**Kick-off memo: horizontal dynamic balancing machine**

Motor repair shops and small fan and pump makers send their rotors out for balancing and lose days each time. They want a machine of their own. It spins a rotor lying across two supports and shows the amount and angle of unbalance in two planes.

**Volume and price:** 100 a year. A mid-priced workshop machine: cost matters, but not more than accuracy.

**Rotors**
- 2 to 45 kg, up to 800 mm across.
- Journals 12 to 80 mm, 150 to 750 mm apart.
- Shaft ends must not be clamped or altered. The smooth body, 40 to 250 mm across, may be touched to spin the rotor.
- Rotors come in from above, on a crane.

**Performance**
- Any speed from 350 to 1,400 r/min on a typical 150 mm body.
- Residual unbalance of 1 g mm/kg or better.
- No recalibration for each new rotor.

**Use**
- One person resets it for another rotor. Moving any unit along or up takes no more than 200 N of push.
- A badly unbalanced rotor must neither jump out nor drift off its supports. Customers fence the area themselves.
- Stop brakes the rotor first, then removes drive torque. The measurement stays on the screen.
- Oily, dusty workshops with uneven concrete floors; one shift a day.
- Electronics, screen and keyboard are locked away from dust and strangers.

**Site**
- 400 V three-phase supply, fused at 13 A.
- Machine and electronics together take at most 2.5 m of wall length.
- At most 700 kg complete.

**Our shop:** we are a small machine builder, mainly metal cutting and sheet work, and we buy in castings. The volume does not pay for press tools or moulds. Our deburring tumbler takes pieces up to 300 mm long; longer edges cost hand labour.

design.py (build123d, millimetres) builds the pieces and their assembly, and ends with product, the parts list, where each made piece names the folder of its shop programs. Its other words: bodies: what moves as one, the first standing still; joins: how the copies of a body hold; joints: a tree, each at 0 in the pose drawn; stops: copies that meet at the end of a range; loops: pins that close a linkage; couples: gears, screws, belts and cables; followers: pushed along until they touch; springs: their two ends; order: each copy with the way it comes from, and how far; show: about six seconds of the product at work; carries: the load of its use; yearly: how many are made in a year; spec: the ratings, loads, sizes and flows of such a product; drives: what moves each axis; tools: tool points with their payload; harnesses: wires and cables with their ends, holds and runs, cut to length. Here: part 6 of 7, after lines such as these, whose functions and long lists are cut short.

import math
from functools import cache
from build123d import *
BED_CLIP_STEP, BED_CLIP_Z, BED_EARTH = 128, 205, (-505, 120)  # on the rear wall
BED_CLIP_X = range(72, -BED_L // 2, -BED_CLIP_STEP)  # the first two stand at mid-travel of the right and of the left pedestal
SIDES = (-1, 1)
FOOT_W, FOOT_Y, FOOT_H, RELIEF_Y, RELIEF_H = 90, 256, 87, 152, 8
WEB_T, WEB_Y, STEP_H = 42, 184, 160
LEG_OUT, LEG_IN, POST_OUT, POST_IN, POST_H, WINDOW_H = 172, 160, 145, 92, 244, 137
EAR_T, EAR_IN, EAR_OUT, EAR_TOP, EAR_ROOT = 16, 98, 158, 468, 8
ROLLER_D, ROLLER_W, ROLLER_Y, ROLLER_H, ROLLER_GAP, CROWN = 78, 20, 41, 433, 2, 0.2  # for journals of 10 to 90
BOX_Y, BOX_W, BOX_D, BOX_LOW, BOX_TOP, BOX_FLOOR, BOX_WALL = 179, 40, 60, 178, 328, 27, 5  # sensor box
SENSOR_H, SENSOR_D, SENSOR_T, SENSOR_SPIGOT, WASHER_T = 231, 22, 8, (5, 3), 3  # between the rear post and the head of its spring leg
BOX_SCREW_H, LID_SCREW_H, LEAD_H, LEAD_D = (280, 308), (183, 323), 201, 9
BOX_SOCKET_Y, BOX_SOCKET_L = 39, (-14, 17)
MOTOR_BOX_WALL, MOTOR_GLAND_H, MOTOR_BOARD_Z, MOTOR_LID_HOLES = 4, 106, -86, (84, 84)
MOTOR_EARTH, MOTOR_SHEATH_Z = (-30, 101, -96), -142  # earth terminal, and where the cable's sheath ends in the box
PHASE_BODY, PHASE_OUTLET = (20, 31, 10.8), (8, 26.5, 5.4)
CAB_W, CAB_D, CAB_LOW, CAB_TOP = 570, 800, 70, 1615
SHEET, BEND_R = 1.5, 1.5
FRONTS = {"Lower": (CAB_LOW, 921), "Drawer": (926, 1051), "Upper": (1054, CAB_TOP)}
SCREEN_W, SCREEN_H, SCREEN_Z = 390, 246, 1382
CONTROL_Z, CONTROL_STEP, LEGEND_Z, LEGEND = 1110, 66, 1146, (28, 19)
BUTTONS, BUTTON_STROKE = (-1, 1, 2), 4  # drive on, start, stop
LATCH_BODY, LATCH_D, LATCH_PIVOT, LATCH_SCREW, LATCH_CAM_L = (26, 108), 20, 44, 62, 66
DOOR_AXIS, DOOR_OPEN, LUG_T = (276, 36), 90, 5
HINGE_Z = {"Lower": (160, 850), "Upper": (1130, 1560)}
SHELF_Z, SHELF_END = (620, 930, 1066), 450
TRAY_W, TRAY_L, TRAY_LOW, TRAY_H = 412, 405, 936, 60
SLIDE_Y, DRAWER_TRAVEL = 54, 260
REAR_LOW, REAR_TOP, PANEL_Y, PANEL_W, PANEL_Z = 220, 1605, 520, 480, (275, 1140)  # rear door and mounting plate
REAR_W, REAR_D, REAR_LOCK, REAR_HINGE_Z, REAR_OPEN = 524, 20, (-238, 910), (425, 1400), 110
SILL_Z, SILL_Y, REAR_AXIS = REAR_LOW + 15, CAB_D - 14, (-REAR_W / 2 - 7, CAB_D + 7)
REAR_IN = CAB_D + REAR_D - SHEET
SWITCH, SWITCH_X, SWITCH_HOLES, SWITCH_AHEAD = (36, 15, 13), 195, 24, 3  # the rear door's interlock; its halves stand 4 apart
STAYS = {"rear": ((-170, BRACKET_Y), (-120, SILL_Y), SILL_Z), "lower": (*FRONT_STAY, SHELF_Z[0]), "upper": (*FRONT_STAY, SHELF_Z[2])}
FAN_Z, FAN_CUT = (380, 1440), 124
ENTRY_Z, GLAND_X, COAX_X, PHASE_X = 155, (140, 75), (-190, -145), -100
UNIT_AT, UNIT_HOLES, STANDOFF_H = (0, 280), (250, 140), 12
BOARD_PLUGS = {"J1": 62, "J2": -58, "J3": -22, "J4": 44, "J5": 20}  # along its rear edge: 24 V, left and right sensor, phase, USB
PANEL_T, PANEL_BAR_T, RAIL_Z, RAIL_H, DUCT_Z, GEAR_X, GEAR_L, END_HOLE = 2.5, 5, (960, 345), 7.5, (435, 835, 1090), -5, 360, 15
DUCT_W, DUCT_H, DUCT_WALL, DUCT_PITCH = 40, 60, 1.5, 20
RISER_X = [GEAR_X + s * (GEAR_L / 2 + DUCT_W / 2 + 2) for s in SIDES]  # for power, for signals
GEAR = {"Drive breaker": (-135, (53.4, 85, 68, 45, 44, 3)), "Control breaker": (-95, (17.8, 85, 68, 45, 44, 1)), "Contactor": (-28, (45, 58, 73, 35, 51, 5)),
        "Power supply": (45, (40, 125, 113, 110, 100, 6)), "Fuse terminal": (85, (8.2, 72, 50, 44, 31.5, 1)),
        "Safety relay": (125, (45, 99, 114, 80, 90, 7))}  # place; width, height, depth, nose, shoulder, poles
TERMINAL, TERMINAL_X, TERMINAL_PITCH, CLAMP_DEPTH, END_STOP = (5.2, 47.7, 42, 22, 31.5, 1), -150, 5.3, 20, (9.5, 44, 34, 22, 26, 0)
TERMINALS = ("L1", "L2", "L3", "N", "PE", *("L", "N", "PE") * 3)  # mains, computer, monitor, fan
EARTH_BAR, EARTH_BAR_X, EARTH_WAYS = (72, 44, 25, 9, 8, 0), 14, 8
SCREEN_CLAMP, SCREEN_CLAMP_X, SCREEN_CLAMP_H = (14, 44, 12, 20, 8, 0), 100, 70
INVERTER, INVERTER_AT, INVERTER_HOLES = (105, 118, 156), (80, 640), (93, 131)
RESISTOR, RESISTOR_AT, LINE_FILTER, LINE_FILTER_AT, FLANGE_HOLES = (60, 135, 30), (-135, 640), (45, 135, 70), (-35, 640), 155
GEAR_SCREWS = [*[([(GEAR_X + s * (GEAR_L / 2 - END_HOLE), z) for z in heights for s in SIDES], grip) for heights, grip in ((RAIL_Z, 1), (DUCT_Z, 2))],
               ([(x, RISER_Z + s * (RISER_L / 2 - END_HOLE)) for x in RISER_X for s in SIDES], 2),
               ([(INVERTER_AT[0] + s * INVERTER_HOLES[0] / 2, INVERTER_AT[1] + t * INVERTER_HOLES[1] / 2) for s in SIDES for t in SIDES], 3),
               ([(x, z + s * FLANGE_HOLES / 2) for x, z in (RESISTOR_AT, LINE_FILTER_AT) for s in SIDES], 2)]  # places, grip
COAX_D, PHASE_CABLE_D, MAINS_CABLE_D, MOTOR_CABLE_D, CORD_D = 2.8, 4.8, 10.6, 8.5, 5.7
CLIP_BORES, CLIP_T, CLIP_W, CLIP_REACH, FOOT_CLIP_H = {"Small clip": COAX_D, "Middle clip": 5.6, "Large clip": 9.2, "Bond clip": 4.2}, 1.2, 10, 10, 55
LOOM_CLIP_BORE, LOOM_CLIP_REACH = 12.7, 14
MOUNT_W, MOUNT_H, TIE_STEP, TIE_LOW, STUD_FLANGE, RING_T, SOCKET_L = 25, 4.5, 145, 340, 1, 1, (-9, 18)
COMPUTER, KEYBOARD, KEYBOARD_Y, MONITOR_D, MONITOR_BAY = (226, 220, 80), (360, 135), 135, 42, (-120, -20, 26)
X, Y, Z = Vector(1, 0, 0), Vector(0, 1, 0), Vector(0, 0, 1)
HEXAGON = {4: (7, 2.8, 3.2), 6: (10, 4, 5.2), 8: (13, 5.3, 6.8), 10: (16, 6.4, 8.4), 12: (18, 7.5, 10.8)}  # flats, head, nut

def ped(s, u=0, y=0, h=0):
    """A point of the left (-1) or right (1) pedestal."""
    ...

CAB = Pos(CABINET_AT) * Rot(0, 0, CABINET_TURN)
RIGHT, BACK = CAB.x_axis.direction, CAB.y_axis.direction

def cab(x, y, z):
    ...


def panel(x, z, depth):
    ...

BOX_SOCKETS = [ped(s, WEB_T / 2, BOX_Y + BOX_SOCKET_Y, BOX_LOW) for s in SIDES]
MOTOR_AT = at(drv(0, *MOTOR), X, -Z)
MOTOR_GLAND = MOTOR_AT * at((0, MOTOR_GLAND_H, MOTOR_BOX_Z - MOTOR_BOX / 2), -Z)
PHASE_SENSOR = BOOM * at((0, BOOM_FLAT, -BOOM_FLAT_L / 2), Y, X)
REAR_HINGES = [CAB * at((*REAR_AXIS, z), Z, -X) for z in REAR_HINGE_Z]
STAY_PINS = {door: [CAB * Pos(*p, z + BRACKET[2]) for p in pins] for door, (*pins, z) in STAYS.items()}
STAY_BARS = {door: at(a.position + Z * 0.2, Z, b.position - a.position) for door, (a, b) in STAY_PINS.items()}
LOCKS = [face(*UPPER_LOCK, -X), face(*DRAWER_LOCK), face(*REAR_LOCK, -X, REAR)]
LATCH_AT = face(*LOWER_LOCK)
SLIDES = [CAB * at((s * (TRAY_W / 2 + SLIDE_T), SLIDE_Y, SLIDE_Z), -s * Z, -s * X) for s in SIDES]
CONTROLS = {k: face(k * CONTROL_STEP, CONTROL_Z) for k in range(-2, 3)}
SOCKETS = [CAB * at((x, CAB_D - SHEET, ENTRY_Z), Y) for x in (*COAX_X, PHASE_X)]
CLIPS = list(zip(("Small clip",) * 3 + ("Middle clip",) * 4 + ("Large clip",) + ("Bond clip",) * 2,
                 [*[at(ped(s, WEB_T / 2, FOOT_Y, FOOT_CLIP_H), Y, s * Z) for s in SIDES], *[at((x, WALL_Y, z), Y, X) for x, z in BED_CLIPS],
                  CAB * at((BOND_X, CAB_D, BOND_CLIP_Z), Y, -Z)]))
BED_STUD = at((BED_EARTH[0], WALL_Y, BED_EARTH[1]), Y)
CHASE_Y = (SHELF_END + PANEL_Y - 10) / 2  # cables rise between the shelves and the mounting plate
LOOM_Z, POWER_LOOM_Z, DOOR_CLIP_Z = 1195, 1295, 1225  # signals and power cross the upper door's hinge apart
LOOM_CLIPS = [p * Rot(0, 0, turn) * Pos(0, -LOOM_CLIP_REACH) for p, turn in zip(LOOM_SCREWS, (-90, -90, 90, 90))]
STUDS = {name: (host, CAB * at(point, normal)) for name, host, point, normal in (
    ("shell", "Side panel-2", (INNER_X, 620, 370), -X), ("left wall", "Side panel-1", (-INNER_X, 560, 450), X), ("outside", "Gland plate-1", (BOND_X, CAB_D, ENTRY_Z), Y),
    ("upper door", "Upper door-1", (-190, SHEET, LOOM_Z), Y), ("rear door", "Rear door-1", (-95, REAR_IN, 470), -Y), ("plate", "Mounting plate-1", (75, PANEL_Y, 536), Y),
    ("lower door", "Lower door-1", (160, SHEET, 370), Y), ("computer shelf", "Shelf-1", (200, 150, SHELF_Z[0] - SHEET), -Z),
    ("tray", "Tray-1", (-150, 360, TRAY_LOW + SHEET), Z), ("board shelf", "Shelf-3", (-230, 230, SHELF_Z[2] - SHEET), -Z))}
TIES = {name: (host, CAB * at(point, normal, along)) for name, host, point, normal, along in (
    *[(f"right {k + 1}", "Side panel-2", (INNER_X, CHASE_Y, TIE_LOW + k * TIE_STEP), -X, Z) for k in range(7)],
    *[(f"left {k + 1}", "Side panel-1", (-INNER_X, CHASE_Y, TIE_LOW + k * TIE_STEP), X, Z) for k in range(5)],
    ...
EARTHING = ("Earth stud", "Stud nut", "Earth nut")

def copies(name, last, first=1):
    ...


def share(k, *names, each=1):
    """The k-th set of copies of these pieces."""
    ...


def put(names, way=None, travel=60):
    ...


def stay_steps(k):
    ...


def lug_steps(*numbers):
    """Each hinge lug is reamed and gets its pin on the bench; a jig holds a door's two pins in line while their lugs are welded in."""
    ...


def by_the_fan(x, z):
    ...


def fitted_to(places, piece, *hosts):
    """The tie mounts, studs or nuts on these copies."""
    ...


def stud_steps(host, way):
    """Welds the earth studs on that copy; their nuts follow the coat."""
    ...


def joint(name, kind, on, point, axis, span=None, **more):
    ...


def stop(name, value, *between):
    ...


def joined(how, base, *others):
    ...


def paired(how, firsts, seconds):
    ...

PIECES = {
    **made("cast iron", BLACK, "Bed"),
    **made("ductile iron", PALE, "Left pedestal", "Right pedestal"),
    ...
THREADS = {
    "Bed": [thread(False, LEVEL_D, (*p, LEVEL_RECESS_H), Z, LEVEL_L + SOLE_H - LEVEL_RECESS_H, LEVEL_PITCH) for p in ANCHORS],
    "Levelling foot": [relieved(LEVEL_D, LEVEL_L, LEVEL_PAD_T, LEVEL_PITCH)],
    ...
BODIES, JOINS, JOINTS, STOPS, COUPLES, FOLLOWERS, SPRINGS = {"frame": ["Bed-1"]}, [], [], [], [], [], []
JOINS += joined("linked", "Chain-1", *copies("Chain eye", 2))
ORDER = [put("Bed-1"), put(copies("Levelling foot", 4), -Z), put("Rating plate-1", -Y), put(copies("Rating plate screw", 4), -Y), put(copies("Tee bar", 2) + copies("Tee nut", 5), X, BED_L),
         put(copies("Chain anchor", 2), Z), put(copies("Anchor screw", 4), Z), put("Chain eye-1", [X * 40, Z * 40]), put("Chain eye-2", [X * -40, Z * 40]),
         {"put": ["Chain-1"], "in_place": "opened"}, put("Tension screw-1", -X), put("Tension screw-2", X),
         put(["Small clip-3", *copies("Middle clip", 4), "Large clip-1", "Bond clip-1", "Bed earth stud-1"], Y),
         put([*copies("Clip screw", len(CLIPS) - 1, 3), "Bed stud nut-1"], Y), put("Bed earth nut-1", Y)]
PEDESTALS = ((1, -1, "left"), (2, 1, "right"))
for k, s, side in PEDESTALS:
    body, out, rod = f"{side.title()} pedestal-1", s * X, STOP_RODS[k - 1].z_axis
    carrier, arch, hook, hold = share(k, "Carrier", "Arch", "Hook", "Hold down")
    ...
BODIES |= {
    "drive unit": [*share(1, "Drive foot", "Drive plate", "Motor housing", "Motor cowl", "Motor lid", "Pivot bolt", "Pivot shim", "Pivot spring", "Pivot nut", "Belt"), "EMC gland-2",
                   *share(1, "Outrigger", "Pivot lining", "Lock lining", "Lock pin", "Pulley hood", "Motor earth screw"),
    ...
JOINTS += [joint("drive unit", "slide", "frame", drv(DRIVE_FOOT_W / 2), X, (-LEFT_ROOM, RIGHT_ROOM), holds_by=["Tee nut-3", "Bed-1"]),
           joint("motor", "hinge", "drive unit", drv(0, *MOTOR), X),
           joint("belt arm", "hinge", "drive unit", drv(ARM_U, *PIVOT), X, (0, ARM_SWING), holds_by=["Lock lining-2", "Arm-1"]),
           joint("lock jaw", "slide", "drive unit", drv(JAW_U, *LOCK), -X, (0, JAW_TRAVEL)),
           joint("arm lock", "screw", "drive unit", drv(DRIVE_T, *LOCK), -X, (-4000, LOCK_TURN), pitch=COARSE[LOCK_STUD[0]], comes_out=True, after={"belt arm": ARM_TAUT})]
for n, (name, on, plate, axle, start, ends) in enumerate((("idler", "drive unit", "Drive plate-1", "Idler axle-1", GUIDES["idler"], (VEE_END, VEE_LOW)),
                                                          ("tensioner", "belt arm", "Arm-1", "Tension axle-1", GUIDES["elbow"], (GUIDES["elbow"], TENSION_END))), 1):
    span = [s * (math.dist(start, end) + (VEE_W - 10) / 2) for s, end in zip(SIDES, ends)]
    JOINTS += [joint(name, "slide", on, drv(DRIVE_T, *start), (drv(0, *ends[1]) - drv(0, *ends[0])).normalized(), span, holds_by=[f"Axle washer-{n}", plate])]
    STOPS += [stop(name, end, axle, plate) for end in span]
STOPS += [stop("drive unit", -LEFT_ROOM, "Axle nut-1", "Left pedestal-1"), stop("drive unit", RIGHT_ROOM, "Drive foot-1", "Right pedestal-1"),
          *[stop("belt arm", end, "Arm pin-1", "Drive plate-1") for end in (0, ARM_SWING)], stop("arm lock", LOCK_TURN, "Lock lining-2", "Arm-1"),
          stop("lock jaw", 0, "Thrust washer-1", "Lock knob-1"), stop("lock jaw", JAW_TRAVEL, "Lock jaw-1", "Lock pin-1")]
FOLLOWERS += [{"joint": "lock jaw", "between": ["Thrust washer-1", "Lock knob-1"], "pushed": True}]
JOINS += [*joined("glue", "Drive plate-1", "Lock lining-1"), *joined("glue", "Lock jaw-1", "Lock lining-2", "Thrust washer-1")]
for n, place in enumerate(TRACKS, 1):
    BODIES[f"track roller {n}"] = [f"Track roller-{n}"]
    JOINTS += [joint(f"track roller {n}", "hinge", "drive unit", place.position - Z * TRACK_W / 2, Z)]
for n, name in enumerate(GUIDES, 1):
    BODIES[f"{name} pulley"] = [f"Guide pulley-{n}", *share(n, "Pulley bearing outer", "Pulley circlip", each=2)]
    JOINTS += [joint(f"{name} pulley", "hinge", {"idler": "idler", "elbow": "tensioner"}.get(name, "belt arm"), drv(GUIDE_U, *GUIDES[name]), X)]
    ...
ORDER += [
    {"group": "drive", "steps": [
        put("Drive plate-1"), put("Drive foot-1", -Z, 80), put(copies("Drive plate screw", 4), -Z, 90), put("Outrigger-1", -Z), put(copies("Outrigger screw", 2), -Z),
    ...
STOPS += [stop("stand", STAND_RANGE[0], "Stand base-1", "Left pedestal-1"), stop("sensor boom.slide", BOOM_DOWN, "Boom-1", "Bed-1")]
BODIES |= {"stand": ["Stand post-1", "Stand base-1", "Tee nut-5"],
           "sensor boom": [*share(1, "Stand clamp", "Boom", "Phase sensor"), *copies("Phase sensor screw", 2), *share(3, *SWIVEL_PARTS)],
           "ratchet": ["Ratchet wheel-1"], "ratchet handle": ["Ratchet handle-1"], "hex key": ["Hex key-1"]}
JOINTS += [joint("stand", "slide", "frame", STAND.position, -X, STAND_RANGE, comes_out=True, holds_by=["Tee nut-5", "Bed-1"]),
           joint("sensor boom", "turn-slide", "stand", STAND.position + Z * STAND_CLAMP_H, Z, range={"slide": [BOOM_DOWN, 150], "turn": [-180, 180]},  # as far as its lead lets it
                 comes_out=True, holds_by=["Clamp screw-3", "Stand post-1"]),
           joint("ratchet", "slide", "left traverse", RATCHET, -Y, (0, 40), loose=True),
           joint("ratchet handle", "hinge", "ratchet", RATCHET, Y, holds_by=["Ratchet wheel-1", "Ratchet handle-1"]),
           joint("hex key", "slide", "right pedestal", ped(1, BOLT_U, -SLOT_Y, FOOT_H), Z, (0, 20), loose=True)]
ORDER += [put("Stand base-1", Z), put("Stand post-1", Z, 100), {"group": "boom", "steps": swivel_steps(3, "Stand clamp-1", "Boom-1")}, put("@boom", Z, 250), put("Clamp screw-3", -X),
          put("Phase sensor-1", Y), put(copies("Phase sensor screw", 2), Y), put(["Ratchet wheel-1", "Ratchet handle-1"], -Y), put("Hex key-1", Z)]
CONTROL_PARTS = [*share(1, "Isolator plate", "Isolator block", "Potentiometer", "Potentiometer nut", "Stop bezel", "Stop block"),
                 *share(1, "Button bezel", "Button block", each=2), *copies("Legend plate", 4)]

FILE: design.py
SWITCHGEAR = share(1, *GEAR)
BODIES |= {
    "lower door": [*share(1, "Lower door", "Door rib", "Latch housing", "Latch button"), "Stay pin-3", *share(1, "Lower trim", "Door lug", "Door pin", "Latch screw", each=2)],
    "upper door": [*share(1, "Upper door", "Upper trim", "Lock trim", "Monitor", "Lock barrel", "Lock nut"), *share(2, "Door lug", "Door pin", "Trim cap", "Loom clip", "Loom clip screw", each=2),
                   "Screen pane-1", "Door rib-2", "Stay pin-5", *copies("Door bracket", 9, 8), *copies("Monitor bar", 2), *copies("Monitor screw", 4), *CONTROL_PARTS],
    "drawer": [*share(1, "Drawer front", "Tray", "Keyboard", "Drawer pull"), *share(2, "Lock barrel", "Lock nut"), *share(1, "Drawer trim", "Trim cap", "Slide runner", each=2),
               *copies("Slide screw", 8, 5)],
    "rear door": [*share(1, "Rear door", "Filter fan", "Outlet filter", "Rear lock barrel", "Stay pin", "Door magnet"), "Lock nut-3",
                  *share(1, "Rear hinge barrel", "Door bracket", each=2), *copies("Switch screw", 4, 3)],
    "lower latch": share(1, "Latch handle", "Latch cam"), "upper lock": share(1, "Lock plug", "Lock cam"), "drawer lock": share(2, "Lock plug", "Lock cam"),
    "rear lock": share(1, "Rear lock plug", "Rear lock cam"), "main switch": ["Isolator knob-1"], "speed knob": ["Speed knob-1"],
}
for body, members in BODIES.items():
    members += [*fitted_to(TIES, "Tie mount", *members), *[copy for piece in EARTHING for copy in fitted_to(STUDS, piece, *members)]]
JOINS += [[f"{piece}-{k}", host, how] for places, piece, how in ((TIES, "Tie mount", "glue"), (STUDS, "Earth stud", "weld")) for k, (host, _) in enumerate(places.values(), 1)]
RAIL_ROW = [*copies("Terminal", len(TERMINALS) - TERMINALS.count("PE")), *copies("Earth terminal", TERMINALS.count("PE")), *copies("Rail stop", 2), "Earth bar-1", "Screen clamp-1"]
RISER_COPIES, UNIT_SHELVES, GEAR_COUNT = share(1, "Power duct", "Signal duct"), ["Shelf-1", "Shelf-3"], sum(len(places) for places, _ in GEAR_SCREWS)
TRUNKING, LIDS, FRONT_SEALS = copies("Duct", 3) + RISER_COPIES, copies("Duct lid", 3) + copies("Riser lid", 2), [f"{front} seal-1" for front in FRONTS]
DOOR_PIN = (CAB * Pos(*DOOR_AXIS)).position
JOINTS += [joint("lower door", "hinge", "frame", DOOR_PIN + Z * HINGE_Z["Lower"][0], Z, (0, DOOR_OPEN), after={"lower latch": 90}),
           joint("upper door", "hinge", "frame", DOOR_PIN + Z * HINGE_Z["Upper"][0], Z, (0, DOOR_OPEN), after={"upper lock": 90}),
           joint("rear door", "hinge", "frame", REAR_HINGES[0].position, Z, (0, REAR_OPEN), after={"rear lock": 90}),
           joint("drawer", "slide", "frame", SLIDES[0].position, -BACK, (0, DRAWER_TRAVEL)),
           joint("lower latch", "hinge", "lower door", LATCH_AT.position + Z * LATCH_PIVOT, -BACK, (0, 90), holds_by=["Latch housing-1", "Latch handle-1"]),
           joint("upper lock", "hinge", "upper door", LOCKS[0].position, -BACK, (0, 90), holds_by=["Lock barrel-1", "Lock plug-1"]),
           joint("drawer lock", "hinge", "drawer", LOCKS[1].position, -BACK, (0, 90), holds_by=["Lock barrel-2", "Lock plug-2"]),
           joint("rear lock", "hinge", "rear door", LOCKS[2].position, BACK, (0, 90), holds_by=["Rear lock barrel-1", "Rear lock plug-1"]),
           joint("main switch", "hinge", "upper door", CONTROLS[-2].position, BACK, (0, 90), holds_by=["Isolator plate-1", "Isolator knob-1"]),
           joint("speed knob", "hinge", "upper door", CONTROLS[0].position, BACK, (0, 300), holds_by=["Potentiometer-1", "Speed knob-1"])]
STOPS += [stop("drawer", end, "Slide runner-1", "Slide rail-1") for end in (0, DRAWER_TRAVEL)]
LOOPS = []
for n, ((door, bar), swing) in enumerate(zip(STAY_BARS.items(), (REAR_OPEN, DOOR_OPEN, DOOR_OPEN)), 1):
    BODIES[f"{door} stay"] = [f"Door stay-{n}"]
    JOINTS += [joint(f"{door} stay", "hinge", f"{door} door", bar.position, Z)]
    LOOPS += [{"between": [f"{door} stay", "frame"], "type": "slot", "at": list(STAY_PINS[door][1].position), "axis": list(Z), "along": list(bar.x_axis.direction)}]
    STOPS += [stop(f"{door} door", 0, f"{door.title()} door-1", f"{door.title()} seal-1"), stop(f"{door} door", swing, f"Door stay-{n}", f"Stay pin-{2 * n}")]
BUTTON_CAPS = {"power button": "Green button-1", "start button": "Green button-2", "stop button": "Red button-1"}
BEZELS, BUTTON_BLOCKS = [*copies("Button bezel", 2), "Stop bezel-1"], [*copies("Button block", 2), "Stop block-1"]
for n, (name, cap) in enumerate(BUTTON_CAPS.items()):
    BODIES[name] = [cap]
    JOINTS += [joint(name, "slide", "upper door", CONTROLS[BUTTONS[n]].position, BACK, (0, BUTTON_STROKE))]
    STOPS += [stop(name, BUTTON_STROKE, cap, BEZELS[n])]
# Stitch welds on shell, lugs and bars, spot welds on trims and slide brackets. Seams and bend reliefs are filled with sealer, which is not drawn
JOINS += [*[weld for side in copies("Side panel", 2) for weld in joined("weld", side, "Roof-1", "Floor-1", "Gland plate-1", *copies("Shelf", 3), *copies("Panel bar", 2))],
          *joined("weld", "Floor-1", *copies("Castor bar", 2)), *joined("weld", "Shelf-2", *copies("Slide bracket", 2)),
          *joined("weld", "Side panel-2", *share(1, "Frame lug", "Hinge gusset", each=4)), *joined("weld", "Side panel-1", *copies("Rear hinge pin", 2), *copies("Hinge gusset", 6, 5)),
          *joined("weld", "Lower door-1", *copies("Lower trim", 2)), *joined("weld", "Lower trim-2", *copies("Door lug", 2)),
          *joined("weld", "Drawer front-1", "Tray-1", *copies("Drawer trim", 2)), *joined("weld", "Rear door-1", *share(1, "Rear hinge barrel", "Door bracket", each=2)),
          *paired("weld", [*copies("Door bracket", 5, 3), *copies("Door rib", 2)], ["Gland plate-1", *UNIT_SHELVES, "Lower door-1", "Upper door-1"]),
          *joined("weld", "Side panel-2", *copies("Door bracket", 7, 6)), *joined("weld", "Upper door-1", *copies("Door bracket", 9, 8)),
          *joined("rests", "Floor-1", "Loop belt-1", "Levelling key-1"),
          *paired("press", copies("Unit nut", 8), sorted(UNIT_SHELVES * 4)), *joined("press", "Mounting plate-1", *copies("Gear nut", GEAR_COUNT)),
          *paired("glue", [*FRONT_SEALS, "Rear seal-1"], ["Floor-1", "Shelf-2", "Roof-1", "Gland plate-1"]),
          *joined("weld", "Upper door-1", "Upper trim-1", "Lock trim-1", *copies("Monitor bar", 2)), *joined("weld", "Upper trim-1", *copies("Door lug", 4, 3)),
          *paired("weld", copies("Trim cap", 4), [*copies("Drawer trim", 2), "Lock trim-1", "Upper trim-1"]), *paired("press", copies("Door pin", 4), copies("Door lug", 4)),
          *joined("snap", "Rear door-1", "Filter fan-1", "Outlet filter-1"), *joined("snap", "Drawer front-1", "Drawer pull-1"), *joined("rests", "Tray-1", "Keyboard-1"),
          *joined("snap", "DIN rail-1", *SWITCHGEAR), *joined("snap", "DIN rail-2", *RAIL_ROW), *joined("glue", "Upper door-1", "Screen pane-1", *copies("Legend plate", 4)),
          *paired("snap", LIDS, TRUNKING), *joined("press", "Terminal-5", "Live bridge-1"), *joined("press", "Terminal-4", "Neutral bridge-1")]
HUNG, SHELVED = [Z * 14, BACK * -200], [Z * 20, BACK * -500]
FROM_INSIDE = [BACK * 60, RIGHT * 30, BACK * CAB_D]  # the cams go on with the doors open
WALLS = [(f"Side panel-{k}", [RIGHT * -40 * s, BACK * CAB_D]) for k, s in enumerate(SIDES, 1)]
ORDER += [{"group": "cabinet", "steps": [
    put("Floor-1"), put(copies("Castor bar", 2), Z), put("Side panel-1", -RIGHT, 100), put(["Shelf-2", *copies("Panel bar", 2), "Roof-1"], RIGHT, 600),
    {"group": "computer shelf", "steps": [put("Shelf-1"), put(copies("Unit nut", 4), -Z), put("Door bracket-4", Z)]}, put("@computer shelf", RIGHT, 600),
    {"group": "board shelf", "steps": [put("Shelf-3"), put(copies("Unit nut", 8, 5), -Z), put("Door bracket-5", Z)]}, put("@board shelf", RIGHT, 600),
    put("Gland plate-1", BACK), put("Door bracket-3", BACK), put(copies("Slide bracket", 2), [Z * 10, RIGHT * 600]), put("Side panel-2", RIGHT, 100),
    put(copies("Hinge gusset", 4), [RIGHT * -45, BACK * -100]), put(copies("Hinge gusset", 6, 5), [RIGHT * 45, BACK * 100]),
    put(copies("Frame lug", 4), -BACK), put(copies("Rear hinge pin", 2), BACK), put(copies("Door bracket", 7, 6), WALLS[1][1]),
    *[step for host, way in (*WALLS, ("Gland plate-1", BACK), *[(shelf, [Z * -30, BACK * -300]) for shelf in UNIT_SHELVES]) for step in stud_steps(host, way)],
    *[put(f"Tie mount-{k}", [place.z_axis.direction * 40 + Z * max(0, SILL_Z + 20 - place.position.Z), BACK * CAB_D])
      for k, (host, place) in enumerate(TIES.values(), 1) if host.startswith(("Side panel", "Shelf"))], put(fitted_to(TIES, "Tie mount", "Gland plate-1", "Panel bar-2"), -BACK, CAB_D),
    *[put(share(n, f"{castor} fork", f"{castor} wheel"), -Z) for castor in ("Castor", "Rear castor") for n in (1, 2)], put(FRONT_SEALS, -BACK), put("Rear seal-1", BACK),
    put("Door switch-1", BACK), put(copies("Switch screw", 2), [Z * 30, BACK * 60]), put(copies("Switch nut", 2), [Z * -20, BACK * -CAB_D]),
    put(["Cable gland-1", "EMC gland-1"], BACK), put(["Gland nut-1", "EMC gland nut-1"], -BACK, 800),
    put("Bond clip-2", BACK), put(f"Clip screw-{len(CLIPS)}", BACK), put("Clip nut-1", -BACK, 800),
    put(copies("Loom clip", 2), WALLS[1][1]), put(copies("Loom clip screw", 2), WALLS[1][1]), put(["Loop belt-1", "Levelling key-1"], [Z * 60, BACK * -CAB_D]),
    put([*copies("Coax socket", 2), "Phase socket-1"], -BACK, 800), put([*copies("Coax nut", 2), "Socket nut-1"], BACK),
    put(share(1, "Slide rail", "Slide runner"), -BACK, 400), put(share(2, "Slide rail", "Slide runner"), -BACK, 400),
    put(copies("Slide screw", 2), [RIGHT * -10, BACK * -400]), put(copies("Slide screw", 4, 3), [RIGHT * 10, BACK * -400]),
    put(copies("Standoff", 6), SHELVED), put(copies("Board screw", 6), [Z * -40, BACK * -500]), put("Measuring board-1", SHELVED), put(copies("Board screw", 12, 7), SHELVED),
    put(["Computer-1", "Board screen-1"], SHELVED), put(copies("Unit screw", 8), SHELVED),
    {"group": "lower door", "steps": [put("Lower door-1"), put(copies("Lower trim", 2), -BACK), *lug_steps(1, 2), put("Door rib-1", BACK), *stud_steps("Lower door-1", BACK),
                                      put(share(1, "Latch housing", "Latch handle", "Latch button"), -BACK), put(copies("Latch screw", 2), BACK)]},
    put("@lower door", HUNG), put("Latch cam-1", FROM_INSIDE), *stay_steps(2),
    {"group": "drawer", "steps": [put("Drawer front-1"), put(copies("Drawer trim", 2), -BACK), put(copies("Trim cap", 2), Z), put("Tray-1", BACK), *stud_steps("Tray-1", Z),
                                  put("Drawer pull-1", -BACK), put(share(2, "Lock barrel", "Lock plug"), -BACK), put("Lock nut-2", BACK, 420), put("Lock cam-2", BACK, 420),
                                  put(["Keyboard-1", *fitted_to(TIES, "Tie mount", "Tray-1")], Z, 140)]},
    put("@drawer", -BACK, 420), *[put(share(k, "Slide screw", each=2), [RIGHT * -10 * s, Z * 20, BACK * CAB_D]) for k, s in enumerate(SIDES, 3)],

    {"group": "upper door", "steps": [
        put("Upper door-1"), put(["Upper trim-1", "Lock trim-1"], -BACK), *lug_steps(3, 4), put(copies("Trim cap", 4, 3), Z),
        put([*copies("Monitor bar", 2), *copies("Door bracket", 9, 8), "Door rib-2"], BACK), *stud_steps("Upper door-1", BACK),
        put(share(1, "Lock barrel", "Lock plug"), -BACK), put("Lock nut-1", BACK), put(copies("Loom clip", 4, 3), BACK), put(copies("Loom clip screw", 4, 3), [Z * 30, BACK * 60]),
        put("Monitor-1", [BACK * 15, Z * 20, BACK * 60]), put(copies("Monitor screw", 4), BACK), put(fitted_to(TIES, "Tie mount", "Upper door-1", "Monitor-1"), BACK, 80),
        put(["Isolator plate-1", "Isolator knob-1"], -BACK), put("Isolator block-1", BACK),
        *[put([bezel, cap], -BACK) for bezel, cap in zip(BEZELS, BUTTON_CAPS.values())], put(BUTTON_BLOCKS, BACK, 80),
        put("Potentiometer-1", BACK, 80), put("Potentiometer nut-1", -BACK), put("Speed knob-1", -BACK), put(["Screen pane-1", *copies("Legend plate", 4)], -BACK)]},
    put("@upper door", HUNG), put("Lock cam-1", FROM_INSIDE), *stay_steps(3),
    {"group": "switchgear", "steps": [
        put("Mounting plate-1"), put(copies("Gear nut", GEAR_COUNT), -BACK), *stud_steps("Mounting plate-1", BACK),
        put([*copies("DIN rail", 2), *TRUNKING, *share(1, "Inverter", "Brake resistor", "Line filter"), *fitted_to(TIES, "Tie mount", "Mounting plate-1")], BACK),
        put(copies("Gear screw", GEAR_COUNT), BACK, 180), put(SWITCHGEAR, BACK, 180), *[put(copy, BACK, 180) for copy in RAIL_ROW],
        put(["Live bridge-1", "Neutral bridge-1"], BACK, 180)]},
    put("@switchgear", BACK, 320), put(copies("Mounting plate screw", 4), BACK, 320), put(LIDS, BACK, 320),
    {"group": "rear door", "steps": [put("Rear door-1"), put(copies("Rear hinge barrel", 2), -RIGHT), put(copies("Door bracket", 2), -BACK), *stud_steps("Rear door-1", -BACK),
                                     put(["Door magnet-1", "Door stay-1"], -BACK), put([*copies("Switch screw", 4, 3), "Stay pin-1"], [Z * 30, BACK * -60]),
                                     put(fitted_to(TIES, "Tie mount", "Rear door-1"), -BACK), put("Outlet filter-1", BACK, 100),
                                     put(["Rear lock barrel-1", "Rear lock plug-1"], BACK), put("Lock nut-3", -BACK)]},
    put("@rear door", [Z * 20, BACK * 200]), put("Rear lock cam-1", [BACK * -20, *by_the_fan(-REAR_LOCK[0], REAR_LOCK[1])]),
    put("Stay pin-2", by_the_fan(STAYS["rear"][1][0], SILL_Z)), put("Filter fan-1", BACK, 100)]},
    put("@cabinet", -X, 500), put(["Motor lid-1", *copies("Sensor lid", 2)], Y), put(share(1, "Motor lid screw", "Lid screw", each=4), Y)]


# ================================================================ Wiring
def plug(on, by, point, out, **more):
    return {"on": on, "by": by, "at": list(point), "out": list(out), **more}


def clamps(on, point, out, pins, pitch, by="ferrule", row=-RIGHT):
    """A row of terminals about a point; a dash is one that stays free."""
    pins = pins.split()
    places = {pin: point + row * pitch * (k - (len(pins) - 1) / 2) for k, pin in enumerate(pins) if pin != "-"}
    return plug(on, by, sum(places.values(), Vector()) / len(places), out, row=list(row), pins={pin: list(place) for pin, place in places.items()})


def gear_end(name, side, pins):
    """The upper (1) or lower (-1) terminals of a device on the upper rail."""
    x, (width, height, *_, poles) = GEAR[name]
    return clamps(f"{name}-1", panel(x, RAIL_Z[0] + side * height / 2, WIRE_DEPTH), side * Z, pins, width / poles)


def terminal_end(first, side, pins):
    """The upper or lower side of an odd number of rail terminals, from that one on."""
    middle = first + len(pins.split()) // 2
    earth = TERMINALS[middle] == "PE"
    copy = f"{'Earth terminal' if earth else 'Terminal'}-{sum((net == 'PE') == earth for net in TERMINALS[:middle + 1])}"
    return clamps(copy, panel(TERMINAL_X + middle * TERMINAL_PITCH, RAIL_Z[1] + side * TERMINAL[1] / 2, WIRE_DEPTH), side * Z, pins, TERMINAL_PITCH)


def earth_bar_end(ways):
    return clamps("Earth bar-1", panel(EARTH_BAR_X, RAIL_Z[1] + EARTH_BAR[3] / 2, WIRE_DEPTH), Z, ways, EARTH_BAR[0] / EARTH_WAYS)


def inverter_end(x, depth, pins, pitch):
    return clamps("Inverter-1", panel(INVERTER_AT[0] + x, INVERTER_AT[1] - INVERTER[1] / 2, depth), -Z, pins, pitch)


def filter_end(side, pins):
    return clamps("Line filter-1", panel(LINE_FILTER_AT[0], LINE_FILTER_AT[1] + side * LINE_FILTER[1] / 2, 45), side * Z, pins, 9)


def computer_end(by, x):
    return plug("Computer-1", by, cab(x, UNIT_AT[1] + COMPUTER[1] / 2, SHELF_Z[0] + (25 if by == "C13" else 50)), BACK, row=list(RIGHT))


def monitor_end(by, up):
    return plug("Monitor-1", by, cab(MONITOR_BAY[1], SHEET + MONITOR_D + MONITOR_BAY[2] / 2, SCREEN_Z + up), RIGHT, row=list(Z))


def earth_end(name, out):
    place = STUDS[name][1]
    return plug(f"Earth stud-{list(STUDS).index(name) + 1}", "ring M6", (place * Pos(0, 0, STUD_FLANGE + HEXAGON[6][2])).position, out, row=list(place.z_axis.direction))


def ties(d, *names):
    """Cable ties round a bundle of that diameter, on their mounts."""
    return {name: {"tie": f"Tie mount-{list(TIES).index(name) + 1}", "at": list((TIES[name][1] * Pos(0, 0, MOUNT_H + d / 2)).position),
                   "along": list(TIES[name][1].x_axis.direction)} for name in names}


def held(point, along, by=None):
    return {"at": list(point), "along": list(along), **({"by": by} if by else {})}


def clip_hold(k):
    name, place = CLIPS[k]
    return held((place * Pos(0, 0, CLIP_T + CLIP_BORES[name] / 2)).position, place.x_axis.direction, f"{name}-{[other for other, _ in CLIPS[:k + 1]].count(name)}")


def run(*via, **more):
    return {"via": [list(item) if isinstance(item, Vector) else item for item in via], **more}


def numbered(name, last, first=1):
    return [f"{name} {k}" for k in range(first, last + 1)]


def spaced(holds, length):
    """Holds in turn, with the same free length between them."""
    return [item for hold in holds for item in (length, hold)][1:]


def cable(kind, d, start, end, *cores, **more):
    return {"kind": kind, "d": d, "from": start, "to": end, **({"cores": [list(core) for core in cores]} if cores else {}), **more}


def cord(start, end, amps):
    return cable("3x0.75 cable", CORD_D, start, end, ("L", "L", "L", "brown", amps), ("N", "N", "N", "blue", amps), ("PE", "PE", "PE", "green-yellow"))


WIRE_DEPTH, PHASES, WIRED = RAIL_H + CLAMP_DEPTH, (1, 2, 3), "Mounting plate screw-1"
POWER, EARTH, CONTROL, SIGNAL = "1.5 mm2 black flex 600 V", "1.5 mm2 green-yellow flex", "0.75 mm2 blue flex 600 V", "0.5 mm2 violet flex 600 V"
UNSWITCHED, SWITCHED, MAIN_EARTH = "2.5 mm2 orange flex 600 V", "2.5 mm2 black flex 600 V", "2.5 mm2 green-yellow flex"  # ahead of the breakers; orange stays live with the isolator off

# ---- Switchgear and screen door: power and signals each have a riser, their own end of the ducts and a wrapped loom over the hinge
ROWS = {"low": 45, "middle": -40, "top": -40}  # so far above its duct a row's wires part from the riser's


def in_ducts(riser, **rows):
    """Holds and runs in a riser and the ducts off it. Each branch (x, side, end) leaves by a slot in the upper (1) or lower (-1) wall."""
    holds = {row: held(panel(RISER_X[riser], z + ROWS[row], WIRE_DEPTH), Z) for row, z in zip(ROWS, DUCT_Z)}
    runs = [run(*spaced(ROWS, 0), **{"in": RISER_COPIES[riser]})]
    for row, z, duct in zip(ROWS, DUCT_Z, TRUNKING):
        trunk = [row, 0, panel(RISER_X[riser], z, WIRE_DEPTH)]
        slots = list(dict.fromkeys(x for x, *_ in rows[row]))
        for x, side, end in rows[row]:
            corner, fork = panel(x, z, WIRE_DEPTH), f"{row} {slots.index(x) + 1}"
            if x == slots[-1]:
                trunk += [corner]
            elif fork not in holds:
                holds[fork] = held(corner, RIGHT)
                runs += [run(*trunk, fork, **{"in": duct})]
                trunk = [fork, 0]
            runs += [run(*trunk, corner + Z * side * (DUCT_W / 2 + (40 if end == "inputs" else 8)), end, dressed=True)]
    return holds, runs


POWER_HOLDS, POWER_RUNS = in_ducts(
    0, low=[(-135, 1, "resistor"), (-135, -1, "mains"), (-115, -1, "feed"), (-115, -1, "supply L"), (-95, -1, "supply N"), (-75, 1, "plate"), (-35, 1, "Z1 out"),
            (5, -1, "earth bar"), (45, 1, "inverter"), (65, 1, "chopper")],
    middle=[(-135, 1, "Q1 out"), (-95, 1, "Q2 out"), (-55, 1, "K1 out"), (-35, -1, "Z1 in"), (45, 1, "G1 in")], top=[(-135, -1, "Q1 in"), (-95, -1, "Q2 in"), (-35, -1, "K1 in")])
SIGNAL_HOLDS, SIGNAL_RUNS = in_ducts(
    1, low=[(124, 1, "inputs")], middle=[(125, 1, "K2 out"), (85, 1, "F1 out"), (5, 1, "latch")],
    top=[(125, -1, "K2 in"), (85, -1, "F1 in"), (45, -1, "G1 out"), (5, -1, "coil")])
EARTH_SLOT = 45  # over the earth bar's last way
SIGNAL_RUNS += [run("low", 0, *[panel(x, DUCT_Z[0] - drop, WIRE_DEPTH) for x, drop in ((RISER_X[1], 10), (EARTH_SLOT, 10), (EARTH_SLOT, 30))], "earth bar", dressed=True)]
switchgear = {
    "name": "Switchgear", "after": WIRED,
    "ends": {"mains": terminal_end(0, 1, "L1 L2 L3 - PE"), "feed": terminal_end(5, 1, "L"), "supply L": terminal_end(8, 1, "L"), "supply N": terminal_end(9, 1, "N"),
             "earth bar": earth_bar_end("1 2 3 4 5 6 - -"),
             "Q0 in": clamps("Isolator block-1", cab(-2 * CONTROL_STEP, 58, CONTROL_Z + 27), Z, "L1 L2 L3", 14),
             "Q0 out": clamps("Isolator block-1", cab(-2 * CONTROL_STEP, 30, CONTROL_Z + 27), Z, "T1 T2 T3", 14),
             "Q1 in": gear_end("Drive breaker", 1, "L1 L2 L3"), "Q1 out": gear_end("Drive breaker", -1, "T1 T2 T3"),
             "Q2 in": gear_end("Control breaker", 1, "1"), "Q2 out": gear_end("Control breaker", -1, "2"),
             "K1 in": gear_end("Contactor", 1, "L1 L2 L3 - -"), "K1 out": gear_end("Contactor", -1, "T1 T2 T3 - -"),
             "G1 in": gear_end("Power supply", -1, "- L N - PE -"), "Z1 in": filter_end(1, "L1 L2 L3"), "Z1 out": filter_end(-1, "T1 T2 T3"),
             "inverter": inverter_end(-33, 75, "L1 L2 L3 PE", 7.5), "chopper": inverter_end(-8, 75, "P B", 7.5),
             "resistor": clamps("Brake resistor-1", panel(RESISTOR_AT[0], RESISTOR_AT[1] - RESISTOR[1] / 2, 20), -Z, "1 2", 8, "lead"),
             "plate": earth_end("plate", -Z), "shell": earth_end("shell", -BACK), "door": earth_end("upper door", RIGHT)},
    "holds": {**POWER_HOLDS, **{f"power loom {k}": held((p * Pos(0, 0, CLIP_T + LOOM_CLIP_BORE / 2)).position, p.x_axis.direction, f"Loom clip-{k}") for k, p in enumerate(LOOM_CLIPS, 1)}},
    "runs": [*POWER_RUNS, run("low", 0, panel(RISER_X[0], DUCT_Z[0] - 60, WIRE_DEPTH), "shell", dressed=True),
             run("top", 380, panel(RISER_X[0], PANEL_Z[1] + 30, WIRE_DEPTH), panel(RISER_X[0] - 15, POWER_LOOM_Z - 15, -35), "power loom 1", 141, "power loom 2",
                 490, cab(215, 170, POWER_LOOM_Z + 40), cab(195, 85, POWER_LOOM_Z), "power loom 3", 149, "power loom 4", cover="orange sleeve"),
             run("power loom 4", 140, "Q0 in"), run("power loom 4", 140, "Q0 out"), run("power loom 4", 148, "door")],
    "wires": [*[wire for n in PHASES for wire in ([f"L{n}", f"mains.L{n}", f"Q0 in.L{n}", UNSWITCHED, 5], [f"1L{n}", f"Q0 out.T{n}", f"Q1 in.L{n}", SWITCHED, 5],
                                                  [f"2L{n}", f"Q1 out.T{n}", f"K1 in.L{n}", POWER, 4], [f"3L{n}", f"K1 out.T{n}", f"Z1 in.L{n}", POWER, 4],
                                                  [f"4L{n}", f"Z1 out.T{n}", f"inverter.L{n}", POWER, 4])],
              ["1L1", "Q1 in.L1", "Q2 in.1", SWITCHED, 1], ["L", "Q2 out.2", "feed.L", POWER, 1],  # two wires in one clamp share a twin ferrule
              ["L", "supply L.L", "G1 in.L", POWER, 0.2], ["N", "supply N.N", "G1 in.N", "1.5 mm2 blue flex 600 V", 0.2],
              *[["PE", f"earth bar.{k}", end, MAIN_EARTH if k <= 3 else EARTH] for k, end in enumerate(("mains.PE", "shell.1", "door.1", "plate.1", "G1 in.PE", "inverter.PE"), 1)],
              ["DC+", "chopper.P", "resistor.1", "1.5 mm2 white silicone", 0.7], ["BRAKE", "chopper.B", "resistor.2", "1.5 mm2 white silicone", 0.7]]}
controls = {
    "name": "Controls", "after": WIRED,
    "ends": {"G1 out": gear_end("Power supply", 1, "M1 M2 M3 P1 P2 P3"), "coil": gear_end("Contactor", 1, "- - - A1 A2"), "latch": gear_end("Contactor", -1, "- - - 13 14"),
             "F1 in": gear_end("Fuse terminal", 1, "1"), "F1 out": gear_end("Fuse terminal", -1, "2"), "earth bar": earth_bar_end("- - - - - - - 8"),
             "K2 in": gear_end("Safety relay", 1, "A1 S12 S22 S34 13 37 47"), "K2 out": gear_end("Safety relay", -1, "A2 S11 S21 - 14 38 48"),
             "inputs": inverter_end(32, 125, "S24 STO1 STO2 P24 DI1 10V AI 0V", 5), "board": {"board": "Measuring board-1", "ref": "J1"},
             "interlock": clamps("Door switch-1", cab(SWITCH_X, SILL_Y + SWITCH_AHEAD - SWITCH[1] / 2, SILL_Z + SWITCH[2] / 2), -BACK, "13 14 23 24 33 34", 3, "lead"),
             **{name: clamps(contacts, cab(k * CONTROL_STEP, 40, CONTROL_Z + 20), Z, pins, 28 / len(pins.split()))
                for contacts, k, name, pins in zip(BUTTON_BLOCKS, BUTTONS, ("power", "start", "stop"), ("13 14", "13 14", "11 12 21 22"))},
             "speed": clamps("Potentiometer-1", cab(0, 8, CONTROL_Z + 8.5), Z, "1 2 3", 4, "solder")},
    "holds": {**SIGNAL_HOLDS, **ties(12, *numbered("bar", 3), *numbered("loom", 2), *numbered("door", 3)), **ties(6, "board supply"), **ties(8, "riser foot", *numbered("sill", 4))},
    "runs": [*SIGNAL_RUNS, run("interlock", 115, *spaced(numbered("sill", 3), 141), 145, "sill 4", 295, "riser foot", 145, "low", cover="sleeve"),
             run("top", 275, panel(RISER_X[1], PANEL_Z[1], WIRE_DEPTH), panel(RISER_X[1] - 45, PANEL_Z[1] + 45, -5), *spaced(numbered("bar", 3), 141), 150, "loom 1", 141, "loom 2",
                 535, cab(215, 150, LOOM_Z - 100), cab(175, 55, LOOM_Z - 25), "door 1", cover="spiral"),
             run("bar 2", 120, "board supply", 95, "board"), run(*spaced(numbered("door", 3), CONTROL_STEP + 1)),
             run("door 1", 100, "stop"), run("door 1", 85, "start"), run("door 2", 95, "speed"), run("door 3", 90, "power")],
    "wires": [["SUPPLY", "G1 out.P1", "F1 in.1", CONTROL, 0.5], ["M24>PE", "G1 out.M1", "earth bar.8", EARTH],
              ["+24V", "F1 out.2", "K2 in.A1", CONTROL, 0.4], ["M24", "G1 out.M2", "K2 out.A2", CONTROL, 0.2], ["M24", "G1 out.M2", "coil.A2", CONTROL, 0.2],
              ["+24V", "F1 out.2", "board.1", CONTROL, 0.1], ["M24", "G1 out.M3", "board.2", CONTROL, 0.1],
              ["+24V", "K2 in.A1", "interlock.33", SIGNAL, 0.2], ["SHUT", "interlock.34", "latch.13", SIGNAL, 0.2], ["SHUT", "latch.13", "power.13", SIGNAL, 0.2],
              ["ON", "power.14", "latch.14", SIGNAL, 0.2], ["ON", "latch.14", "coil.A1", SIGNAL, 0.2],
              ["ON", "power.14", "start.13", SIGNAL, 0.01], ["START", "start.14", "K2 in.S34", SIGNAL, 0.01],
              *[wire for n in (1, 2) for wire in ([f"S{n}1", f"K2 out.S{n}1", f"interlock.{n}3", SIGNAL, 0.05], [f"SHUT{n}", f"interlock.{n}4", f"stop.{n}1", SIGNAL, 0.05],
                                                  [f"S{n}2", f"stop.{n}2", f"K2 in.S{n}2", SIGNAL, 0.05])],
              ["P24", "inputs.P24", "K2 in.13", SIGNAL, 0.01], ["RUN", "K2 out.14", "inputs.DI1", SIGNAL, 0.01],
              *[wire for n in (1, 2) for wire in (["S24", "inputs.S24", f"K2 in.{n + 2}7", SIGNAL, 0.02], [f"STO{n}", f"K2 out.{n + 2}8", f"inputs.STO{n}", SIGNAL, 0.02])]],
    "cables": [cable("3x0.25 screened cable", PHASE_CABLE_D, "inputs", "speed", ("+10V", "10V", "3", "red", 0.001), ("SPEED", "AI", "2", "yellow", 0.001), ("0V", "0V", "1", "white", 0.001))]}

# ---- Mains, motor and earth straps
mains = {
    "name": "Mains", "after": WIRED,
    "ends": {"terminals": terminal_end(0, -1, "L1 L2 L3 N PE"), "works": {"by": "open", "at": list(cab(GLAND_X[0], CAB_D + 450, MAINS_CABLE_D / 2)), "out": list(-BACK)}},
    "holds": {"gland": held(cab(GLAND_X[0], CAB_D + 6, ENTRY_Z), BACK, "Cable gland-1")},
    "runs": [run("terminals", 350, "gland", 490, "works")],
    "cables": [cable("5x2.5 cable", MAINS_CABLE_D, "terminals", "works", *[(net, net, str(pin), colour, amps) for pin, (net, colour, amps) in enumerate(
        zip(TERMINALS, ("brown", "black", "grey", "blue", "green-yellow"), (5, 4, 4, 1, 0)), 1)])]}
MOTOR_CORES = (("U", "brown"), ("V", "black"), ("W", "grey"))
motor = {
    "name": "Motor", "after": "@cabinet",
    "ends": {"inverter": inverter_end(20, 85, "U V W PE", 7.5), "motor": clamps("Motor housing-1", (MOTOR_AT * Pos(0, MOTOR_GLAND_H, MOTOR_BOARD_Z)).position, -X, "U1 V1 W1", 11, row=Z),
             "sheath": {"by": "strip", "body": "drive unit", **held((MOTOR_AT * Pos(0, MOTOR_GLAND_H, MOTOR_SHEATH_Z)).position, X)},
             "earth": plug("Motor earth screw-1", "ring M4", (MOTOR_AT * Pos(MOTOR_EARTH)).position, -X, row=list(Y))},
    "holds": {"screen clamp": held(panel(SCREEN_CLAMP_X, RAIL_Z[1], RAIL_H + SCREEN_CLAMP_H), Z, "Screen clamp-1"),
              "gland": held(cab(GLAND_X[1], CAB_D + 6, ENTRY_Z), BACK, "EMC gland-1"), "motor gland": held(MOTOR_GLAND.position - X * 6, X, "EMC gland-2")},
    "runs": [run("inverter", 235, "screen clamp", 385, "gland",
                 1680, Vector(-950, 620, 5), Vector(-600, 680, 5), Vector(-330, 560, 60), "motor gland", 18, "sheath"),
             run("sheath", 53, "motor"), run("sheath", 52, "earth")],
    "wires": [*[[net, f"sheath.{net}", f"motor.{net}1", f"1.5 mm2 {colour} flex 600 V", 3.5] for net, colour in MOTOR_CORES], ["PE", "sheath.PE", "earth.1", EARTH]],
    "cables": [cable("4x1.5 screened cable", MOTOR_CABLE_D, "inverter", "sheath", *[(net, net, net, colour, 3.5) for net, colour in MOTOR_CORES], ("PE", "PE", "PE", "green-yellow"))]}
bond = {
    "name": "Bed earth",
    "ends": {"cabinet": earth_end("outside", -Z), "bed": plug("Bed earth stud-1", "ring M6", (BED_STUD * Pos(0, 0, HEXAGON[6][2])).position, -X, row=list(Y))},
    "holds": {"cabinet clip": clip_hold(len(CLIPS) - 1), "bed clip": clip_hold(len(CLIPS) - 2)},
    # The slackest of the links to the cabinet, so that it is the last to take a pull; the clips keep that off its rings
    "runs": [run("cabinet", 38, "cabinet clip", 1800, Vector(-1080, 500, 15), Vector(-1050, 800, 5), Vector(-850, 930, 5), Vector(-690, 780, 5), Vector(-660, 400, 15), "bed clip", 56, "bed")],
    "wires": [["PE", "cabinet.1", "bed.1", "4 mm2 green-yellow flex"]]}
door_strap = {
    "name": "Lower door earth", "after": "@lower door",
    "ends": {"shelf": earth_end("computer shelf", -BACK), "door": earth_end("lower door", Z)},
    "runs": [run("shelf", 400, "door")],
    "wires": [["PE", "shelf.1", "door.1", EARTH]]}
drawer_strap = {
    "name": "Drawer earth", "after": "@drawer",
    "ends": {"shelf": earth_end("board shelf", RIGHT), "tray": earth_end("tray", -BACK)},
    "runs": [run("shelf", 260, "tray")],
    "wires": [["PE", "shelf.1", "tray.1", EARTH]]}

# ---- Computer, monitor, keyboard and fan
computer = {
    "name": "Computer and monitor", "after": WIRED,
    "ends": {"computer feed": terminal_end(5, -1, "L N PE"), "monitor feed": terminal_end(8, -1, "L N PE"), "computer inlet": computer_end("C13", 80), "video out": computer_end("HDMI", 35),
             "monitor inlet": monitor_end("C13", -18), "video in": monitor_end("HDMI", 18)},
    "holds": {"pair": held(panel(-110, 250, WIRE_DEPTH), Z), **ties(10, *numbered("right", 7), "screen hinge", "monitor")},
    "runs": [run("computer feed", 69, "pair"), run("monitor feed", 69, "pair"),
             run("pair", 320, cab(125, 500, 205), cab(220, CHASE_Y, 220), *spaced(numbered("right", 7), TIE_STEP + 1), 315, "screen hinge",
                 540, cab(205, 175, SCREEN_Z + 135), cab(195, 80, SCREEN_Z + 50), "monitor", cover="ties"),
             run("right 2", 310, cab(180, CHASE_Y, SHELF_Z[0] + 5), "computer inlet"), run("right 4", 320, cab(160, CHASE_Y, SHELF_Z[0] + 60), "video out"),
             run("monitor", 105, "monitor inlet"), run("monitor", 120, "video in")],
    "cables": [cord("computer feed", "computer inlet", 0.3), cord("monitor feed", "monitor inlet", 0.15), cable("HDMI cable", 5.5, "video out", "video in")]}
keyboard = {
    "name": "Keyboard", "after": "@drawer",
    "ends": {"keyboard": plug("Keyboard-1", "lead", cab(160, KEYBOARD_Y + KEYBOARD[1] / 2, TRAY_LOW + 9), BACK), "computer": computer_end("USB-A", -80)},
    "holds": ties(3.5, *numbered("tray", 2), "over the drawer", "keyboard USB"),
    "runs": [run("keyboard", 80, "tray 1", 115, "tray 2", 265, "over the drawer", 325, cab(-90, 330, 1035), cab(-85, 440, 1010), "keyboard USB", 290, "computer")],
    "cables": [cable("USB cable", 3.5, "keyboard", "computer", amps=0.1)]}
fan = {
    "name": "Fan", "after": WIRED,
    "ends": {"feed": terminal_end(11, -1, "L N PE"), "fan": clamps("Filter fan-1", cab(-FAN_CUT / 2, REAR_IN - 25, FAN_Z[0]), -RIGHT, "L N PE", 5, row=Z),
             "wall": earth_end("left wall", -Z), "door": earth_end("rear door", -Z)},
    "holds": {**ties(CORD_D, *numbered("plate", 2), "fan wall"), **ties(9, "fan hinge", "rear door")},
    "runs": [run("feed", 135, "plate 1", TIE_STEP + 1, "plate 2", 145, "fan wall", 110, "fan hinge"), run("fan hinge", 305, "rear door", cover="spiral"), run("rear door", 100, "fan"),
             run("wall", 115, "fan hinge"), run("rear door", 120, "door")],
    "wires": [["PE", "wall.1", "door.1", EARTH]],
    "cables": [cord("feed", "fan", 0.1)]}

# ---- Sensors: along the back of the bed to the sockets, and inside from these up to the measuring board
SOCKET_COPIES = dict(zip(("left", "right", "phase"), zip([*copies("Coax socket", 2), "Phase socket-1"], SOCKETS)))
PHASE_CORES = (("VIN", "1", "brown", 0.03), ("MARK", "4", "black", 0.005), ("M24", "3", "blue", 0.03))  # net, pin of the M12 plug
BED_HOLDS = numbered("bed", len(BED_CLIP_X))
FORCE_LOOP, PHASE_LOOP = 660, 1350  # at the ends of the whole travel, with drive and neighbours slid aside, they span 460 and 1150
pigtails = [{
    "name": f"{side.title()} force sensor", "after": f"Sensor socket-{k}",
    "ends": {"sensor": plug(f"Force sensor-{k}", "lead", ped(s, WEB_T / 2, POST_OUT + 3, SENSOR_H - SENSOR_D / 2), -Z),
             "socket": plug(f"Sensor socket-{k}", "solder", BOX_SOCKETS[k - 1] - Z * BOX_SOCKET_L[0], Z)},
    "runs": [run("sensor", 95, ped(s, WEB_T / 2, (LEG_IN + LEG_OUT) / 2, LEAD_H), ped(s, WEB_T / 2, BOX_Y + BOX_FLOOR, LEAD_H + 18), "socket")],
    "cables": [cable("low-noise coax", COAX_D, "sensor", "socket")]} for k, s, side in PEDESTALS]
sensors = {
    "name": "Sensor leads", "after": "@cabinet",
    "ends": {**{f"{side} sensor": plug(f"Sensor socket-{k}", "BNC", BOX_SOCKETS[k - 1] - Z * BOX_SOCKET_L[1], -Z, keyed="numbered sleeves") for k, _, side in PEDESTALS},
             "phase sensor": plug("Phase sensor-1", "lead", (PHASE_SENSOR * Pos(PHASE_OUTLET)).position, PHASE_SENSOR.y_axis.direction),
             **{f"{name} plug": plug(copy, "M12 4" if name == "phase" else "BNC", (place * Pos(0, 0, SOCKET_L[1])).position, BACK, keyed="numbered sleeves")
                for name, (copy, place) in SOCKET_COPIES.items()}},
    "holds": {**{name: clip_hold(k) for k, name in enumerate(("left foot", "right foot", *BED_HOLDS))},
              "fork": held(cab(COAX_X[1] + 10, CAB_D + 155, ENTRY_Z - 50), (BACK + RIGHT * 0.5 - Z).normalized())},
    "runs": [*[run(f"{side} sensor", 100, ped(s, WEB_T / 2, FOOT_Y - 2, FOOT_H + 10), f"{side} foot") for _, s, side in PEDESTALS],
             run("left foot", FORCE_LOOP, Vector(-345, 275, 120), Vector(-180, 320, 40), Vector(-10, 275, 130), BED_HOLDS[1]),
             run("right foot", FORCE_LOOP, Vector(400, 275, 120), Vector(280, 320, 30), Vector(150, 275, 120), *spaced(BED_HOLDS, BED_CLIP_STEP)),
             run("phase sensor", PHASE_LOOP, Vector(-490, 275, 720), Vector(-580, 380, 330), Vector(-520, 430, 60), Vector(-380, 370, 70), Vector(-420, 275, 190), BED_HOLDS[-1]),
             run(BED_HOLDS[-1], 1075, Vector(-760, 380, 10), cab(100, CAB_D + 240, 6), "fork", cover="spiral"),
             *[run("fork", length, f"{name} plug") for name, length in zip(SOCKET_COPIES, (145, 130, 130))]],
    "cables": [*[cable("low-noise coax", COAX_D, f"{side} sensor", f"{side} plug") for *_, side in PEDESTALS],
               cable("3x0.25 screened cable", PHASE_CABLE_D, "phase sensor", "phase plug", *[(net, pin, pin, *rest) for net, pin, *rest in PHASE_CORES])]}
signals = {
    "name": "Signals", "after": "Unit screw-1",
    "ends": {**{f"{name} socket": plug(copy, "solder", (place * Pos(0, 0, SOCKET_L[0])).position, -BACK) for name, (copy, place) in SOCKET_COPIES.items()},
             **{f"{name} input": {"board": "Measuring board-1", "ref": ref, "keyed": "numbered sleeves"} for name, ref in zip(SOCKET_COPIES, ("J2", "J3", "J4"))},
             "board": {"board": "Measuring board-1", "ref": "J5"}, "computer": computer_end("USB-A", -5)},
    "holds": {"gather": held(cab(-160, 660, ENTRY_Z), BACK), **ties(8, *numbered("left", 5), "signals"), **ties(4, *numbered("USB", 2))},
    "runs": [*[run(f"{name} socket", length, "gather") for name, length in zip(SOCKET_COPIES, (140, 135, 150))],
             run("gather", 315, *spaced(numbered("left", 5), TIE_STEP + 1), 390, cab(-120, CHASE_Y + 10, SHELF_Z[2]), "signals", cover="ties"),
             *[run("signals", length, f"{name} input") for name, length in zip(SOCKET_COPIES, (100, 80, 110))],
             run("board", 135, cab(BOARD_PLUGS["J5"], SHELF_END - 20, SHELF_Z[2] + 28), "USB 1", 137, "USB 2", 290, "computer")],
    "cables": [*[cable("low-noise coax", COAX_D, f"{side} socket", f"{side} input") for *_, side in PEDESTALS], cable("USB cable", 4, "board", "computer", amps=0.01),
               cable("3x0.25 screened cable", PHASE_CABLE_D, "phase socket", "phase input", *[(net, pin, str(k), *rest) for k, (net, pin, *rest) in enumerate(PHASE_CORES, 1)])]}
HARNESSES = [switchgear, controls, mains, motor, bond, door_strap, drawer_strap, computer, keyboard, fan, *pigtails, sensors, signals]

product = {
    "name": "Horizontal hard-bearing balancing machine, belt driven, 50 kg",
    "yearly": 100,
    "pieces": {name: {**piece, **({"threads": THREADS[name]} if name in THREADS else {})} for name, piece in PIECES.items()},

    "bodies": BODIES,
    "joins": JOINS,
    "joints": JOINTS,
    "stops": STOPS,
    "loops": LOOPS,
    "couples": COUPLES,
    "followers": FOLLOWERS,
    "springs": SPRINGS,
    "drives": [{"joint": "motor", "by": ["Motor housing-1", "Motor shaft-1"], "rated": 10.1, "peak": 15, "speed": 1420 * 6, "brake": False}],
    "tools": [{"on": f"Carrier-{k}", "at": list(ped(s, EAR_T - ROLLER_GAP - ROLLER_W / 2, 0, ROLLER_H + 45)), "payload_kg": 25} for k, s in enumerate(SIDES, 1)],  # half the rotor each
    "carries": [{"on": copies("Roller", 4), "newtons": 500}],
    # Supplies: 400 V 3-phase + N + PE, 5 A, fused at 13 A by the works, in 2.5 mm2 to terminals, isolator and breakers; 230 V 1 A from L1 by the C6 breaker for computer,
    # monitor, fan and power supply; 24 V 0.5 A from that, by a 1 A fuse and with its minus on the earth bar, for safety relay, contactor, measuring board and phase sensor.
    # Shell, upper door, plate and inverter are earthed from the earth bar, the motor by its cable, and the other doors, drawer and bed by straps from the shell.
    # Motor, 3.5 A: C10 breaker, contactor, line filter, inverter with its brake resistor, screened cable; the screen is earthed under the inverter and in both glands.
    # The power button pulls the contactor in, once a shift; it holds itself until the isolator, which is also for locking off, or the rear door is opened.
    # With the contactor in, the start button sets the safety relay, whose contact 13-14 runs the inverter at the speed knob's setting.
    # The stop button and the rear door's switch lie in both channels of that relay. Either gives a stop of category 1: 13-14 opens at once, and the inverter brakes
    # the rotor; 37-38 and 47-48 open its two safe-torque-off inputs after the time set for that ramp. Stop leaves the mains on the inverter, so Start runs it again at once.
    # Force sensors by BNC and the phase sensor by M12 go to the measuring board. Its measuring side is isolated from the 24 V, and is earthed by USB at the computer alone.
    "harnesses": HARNESSES,
    "order": ORDER,
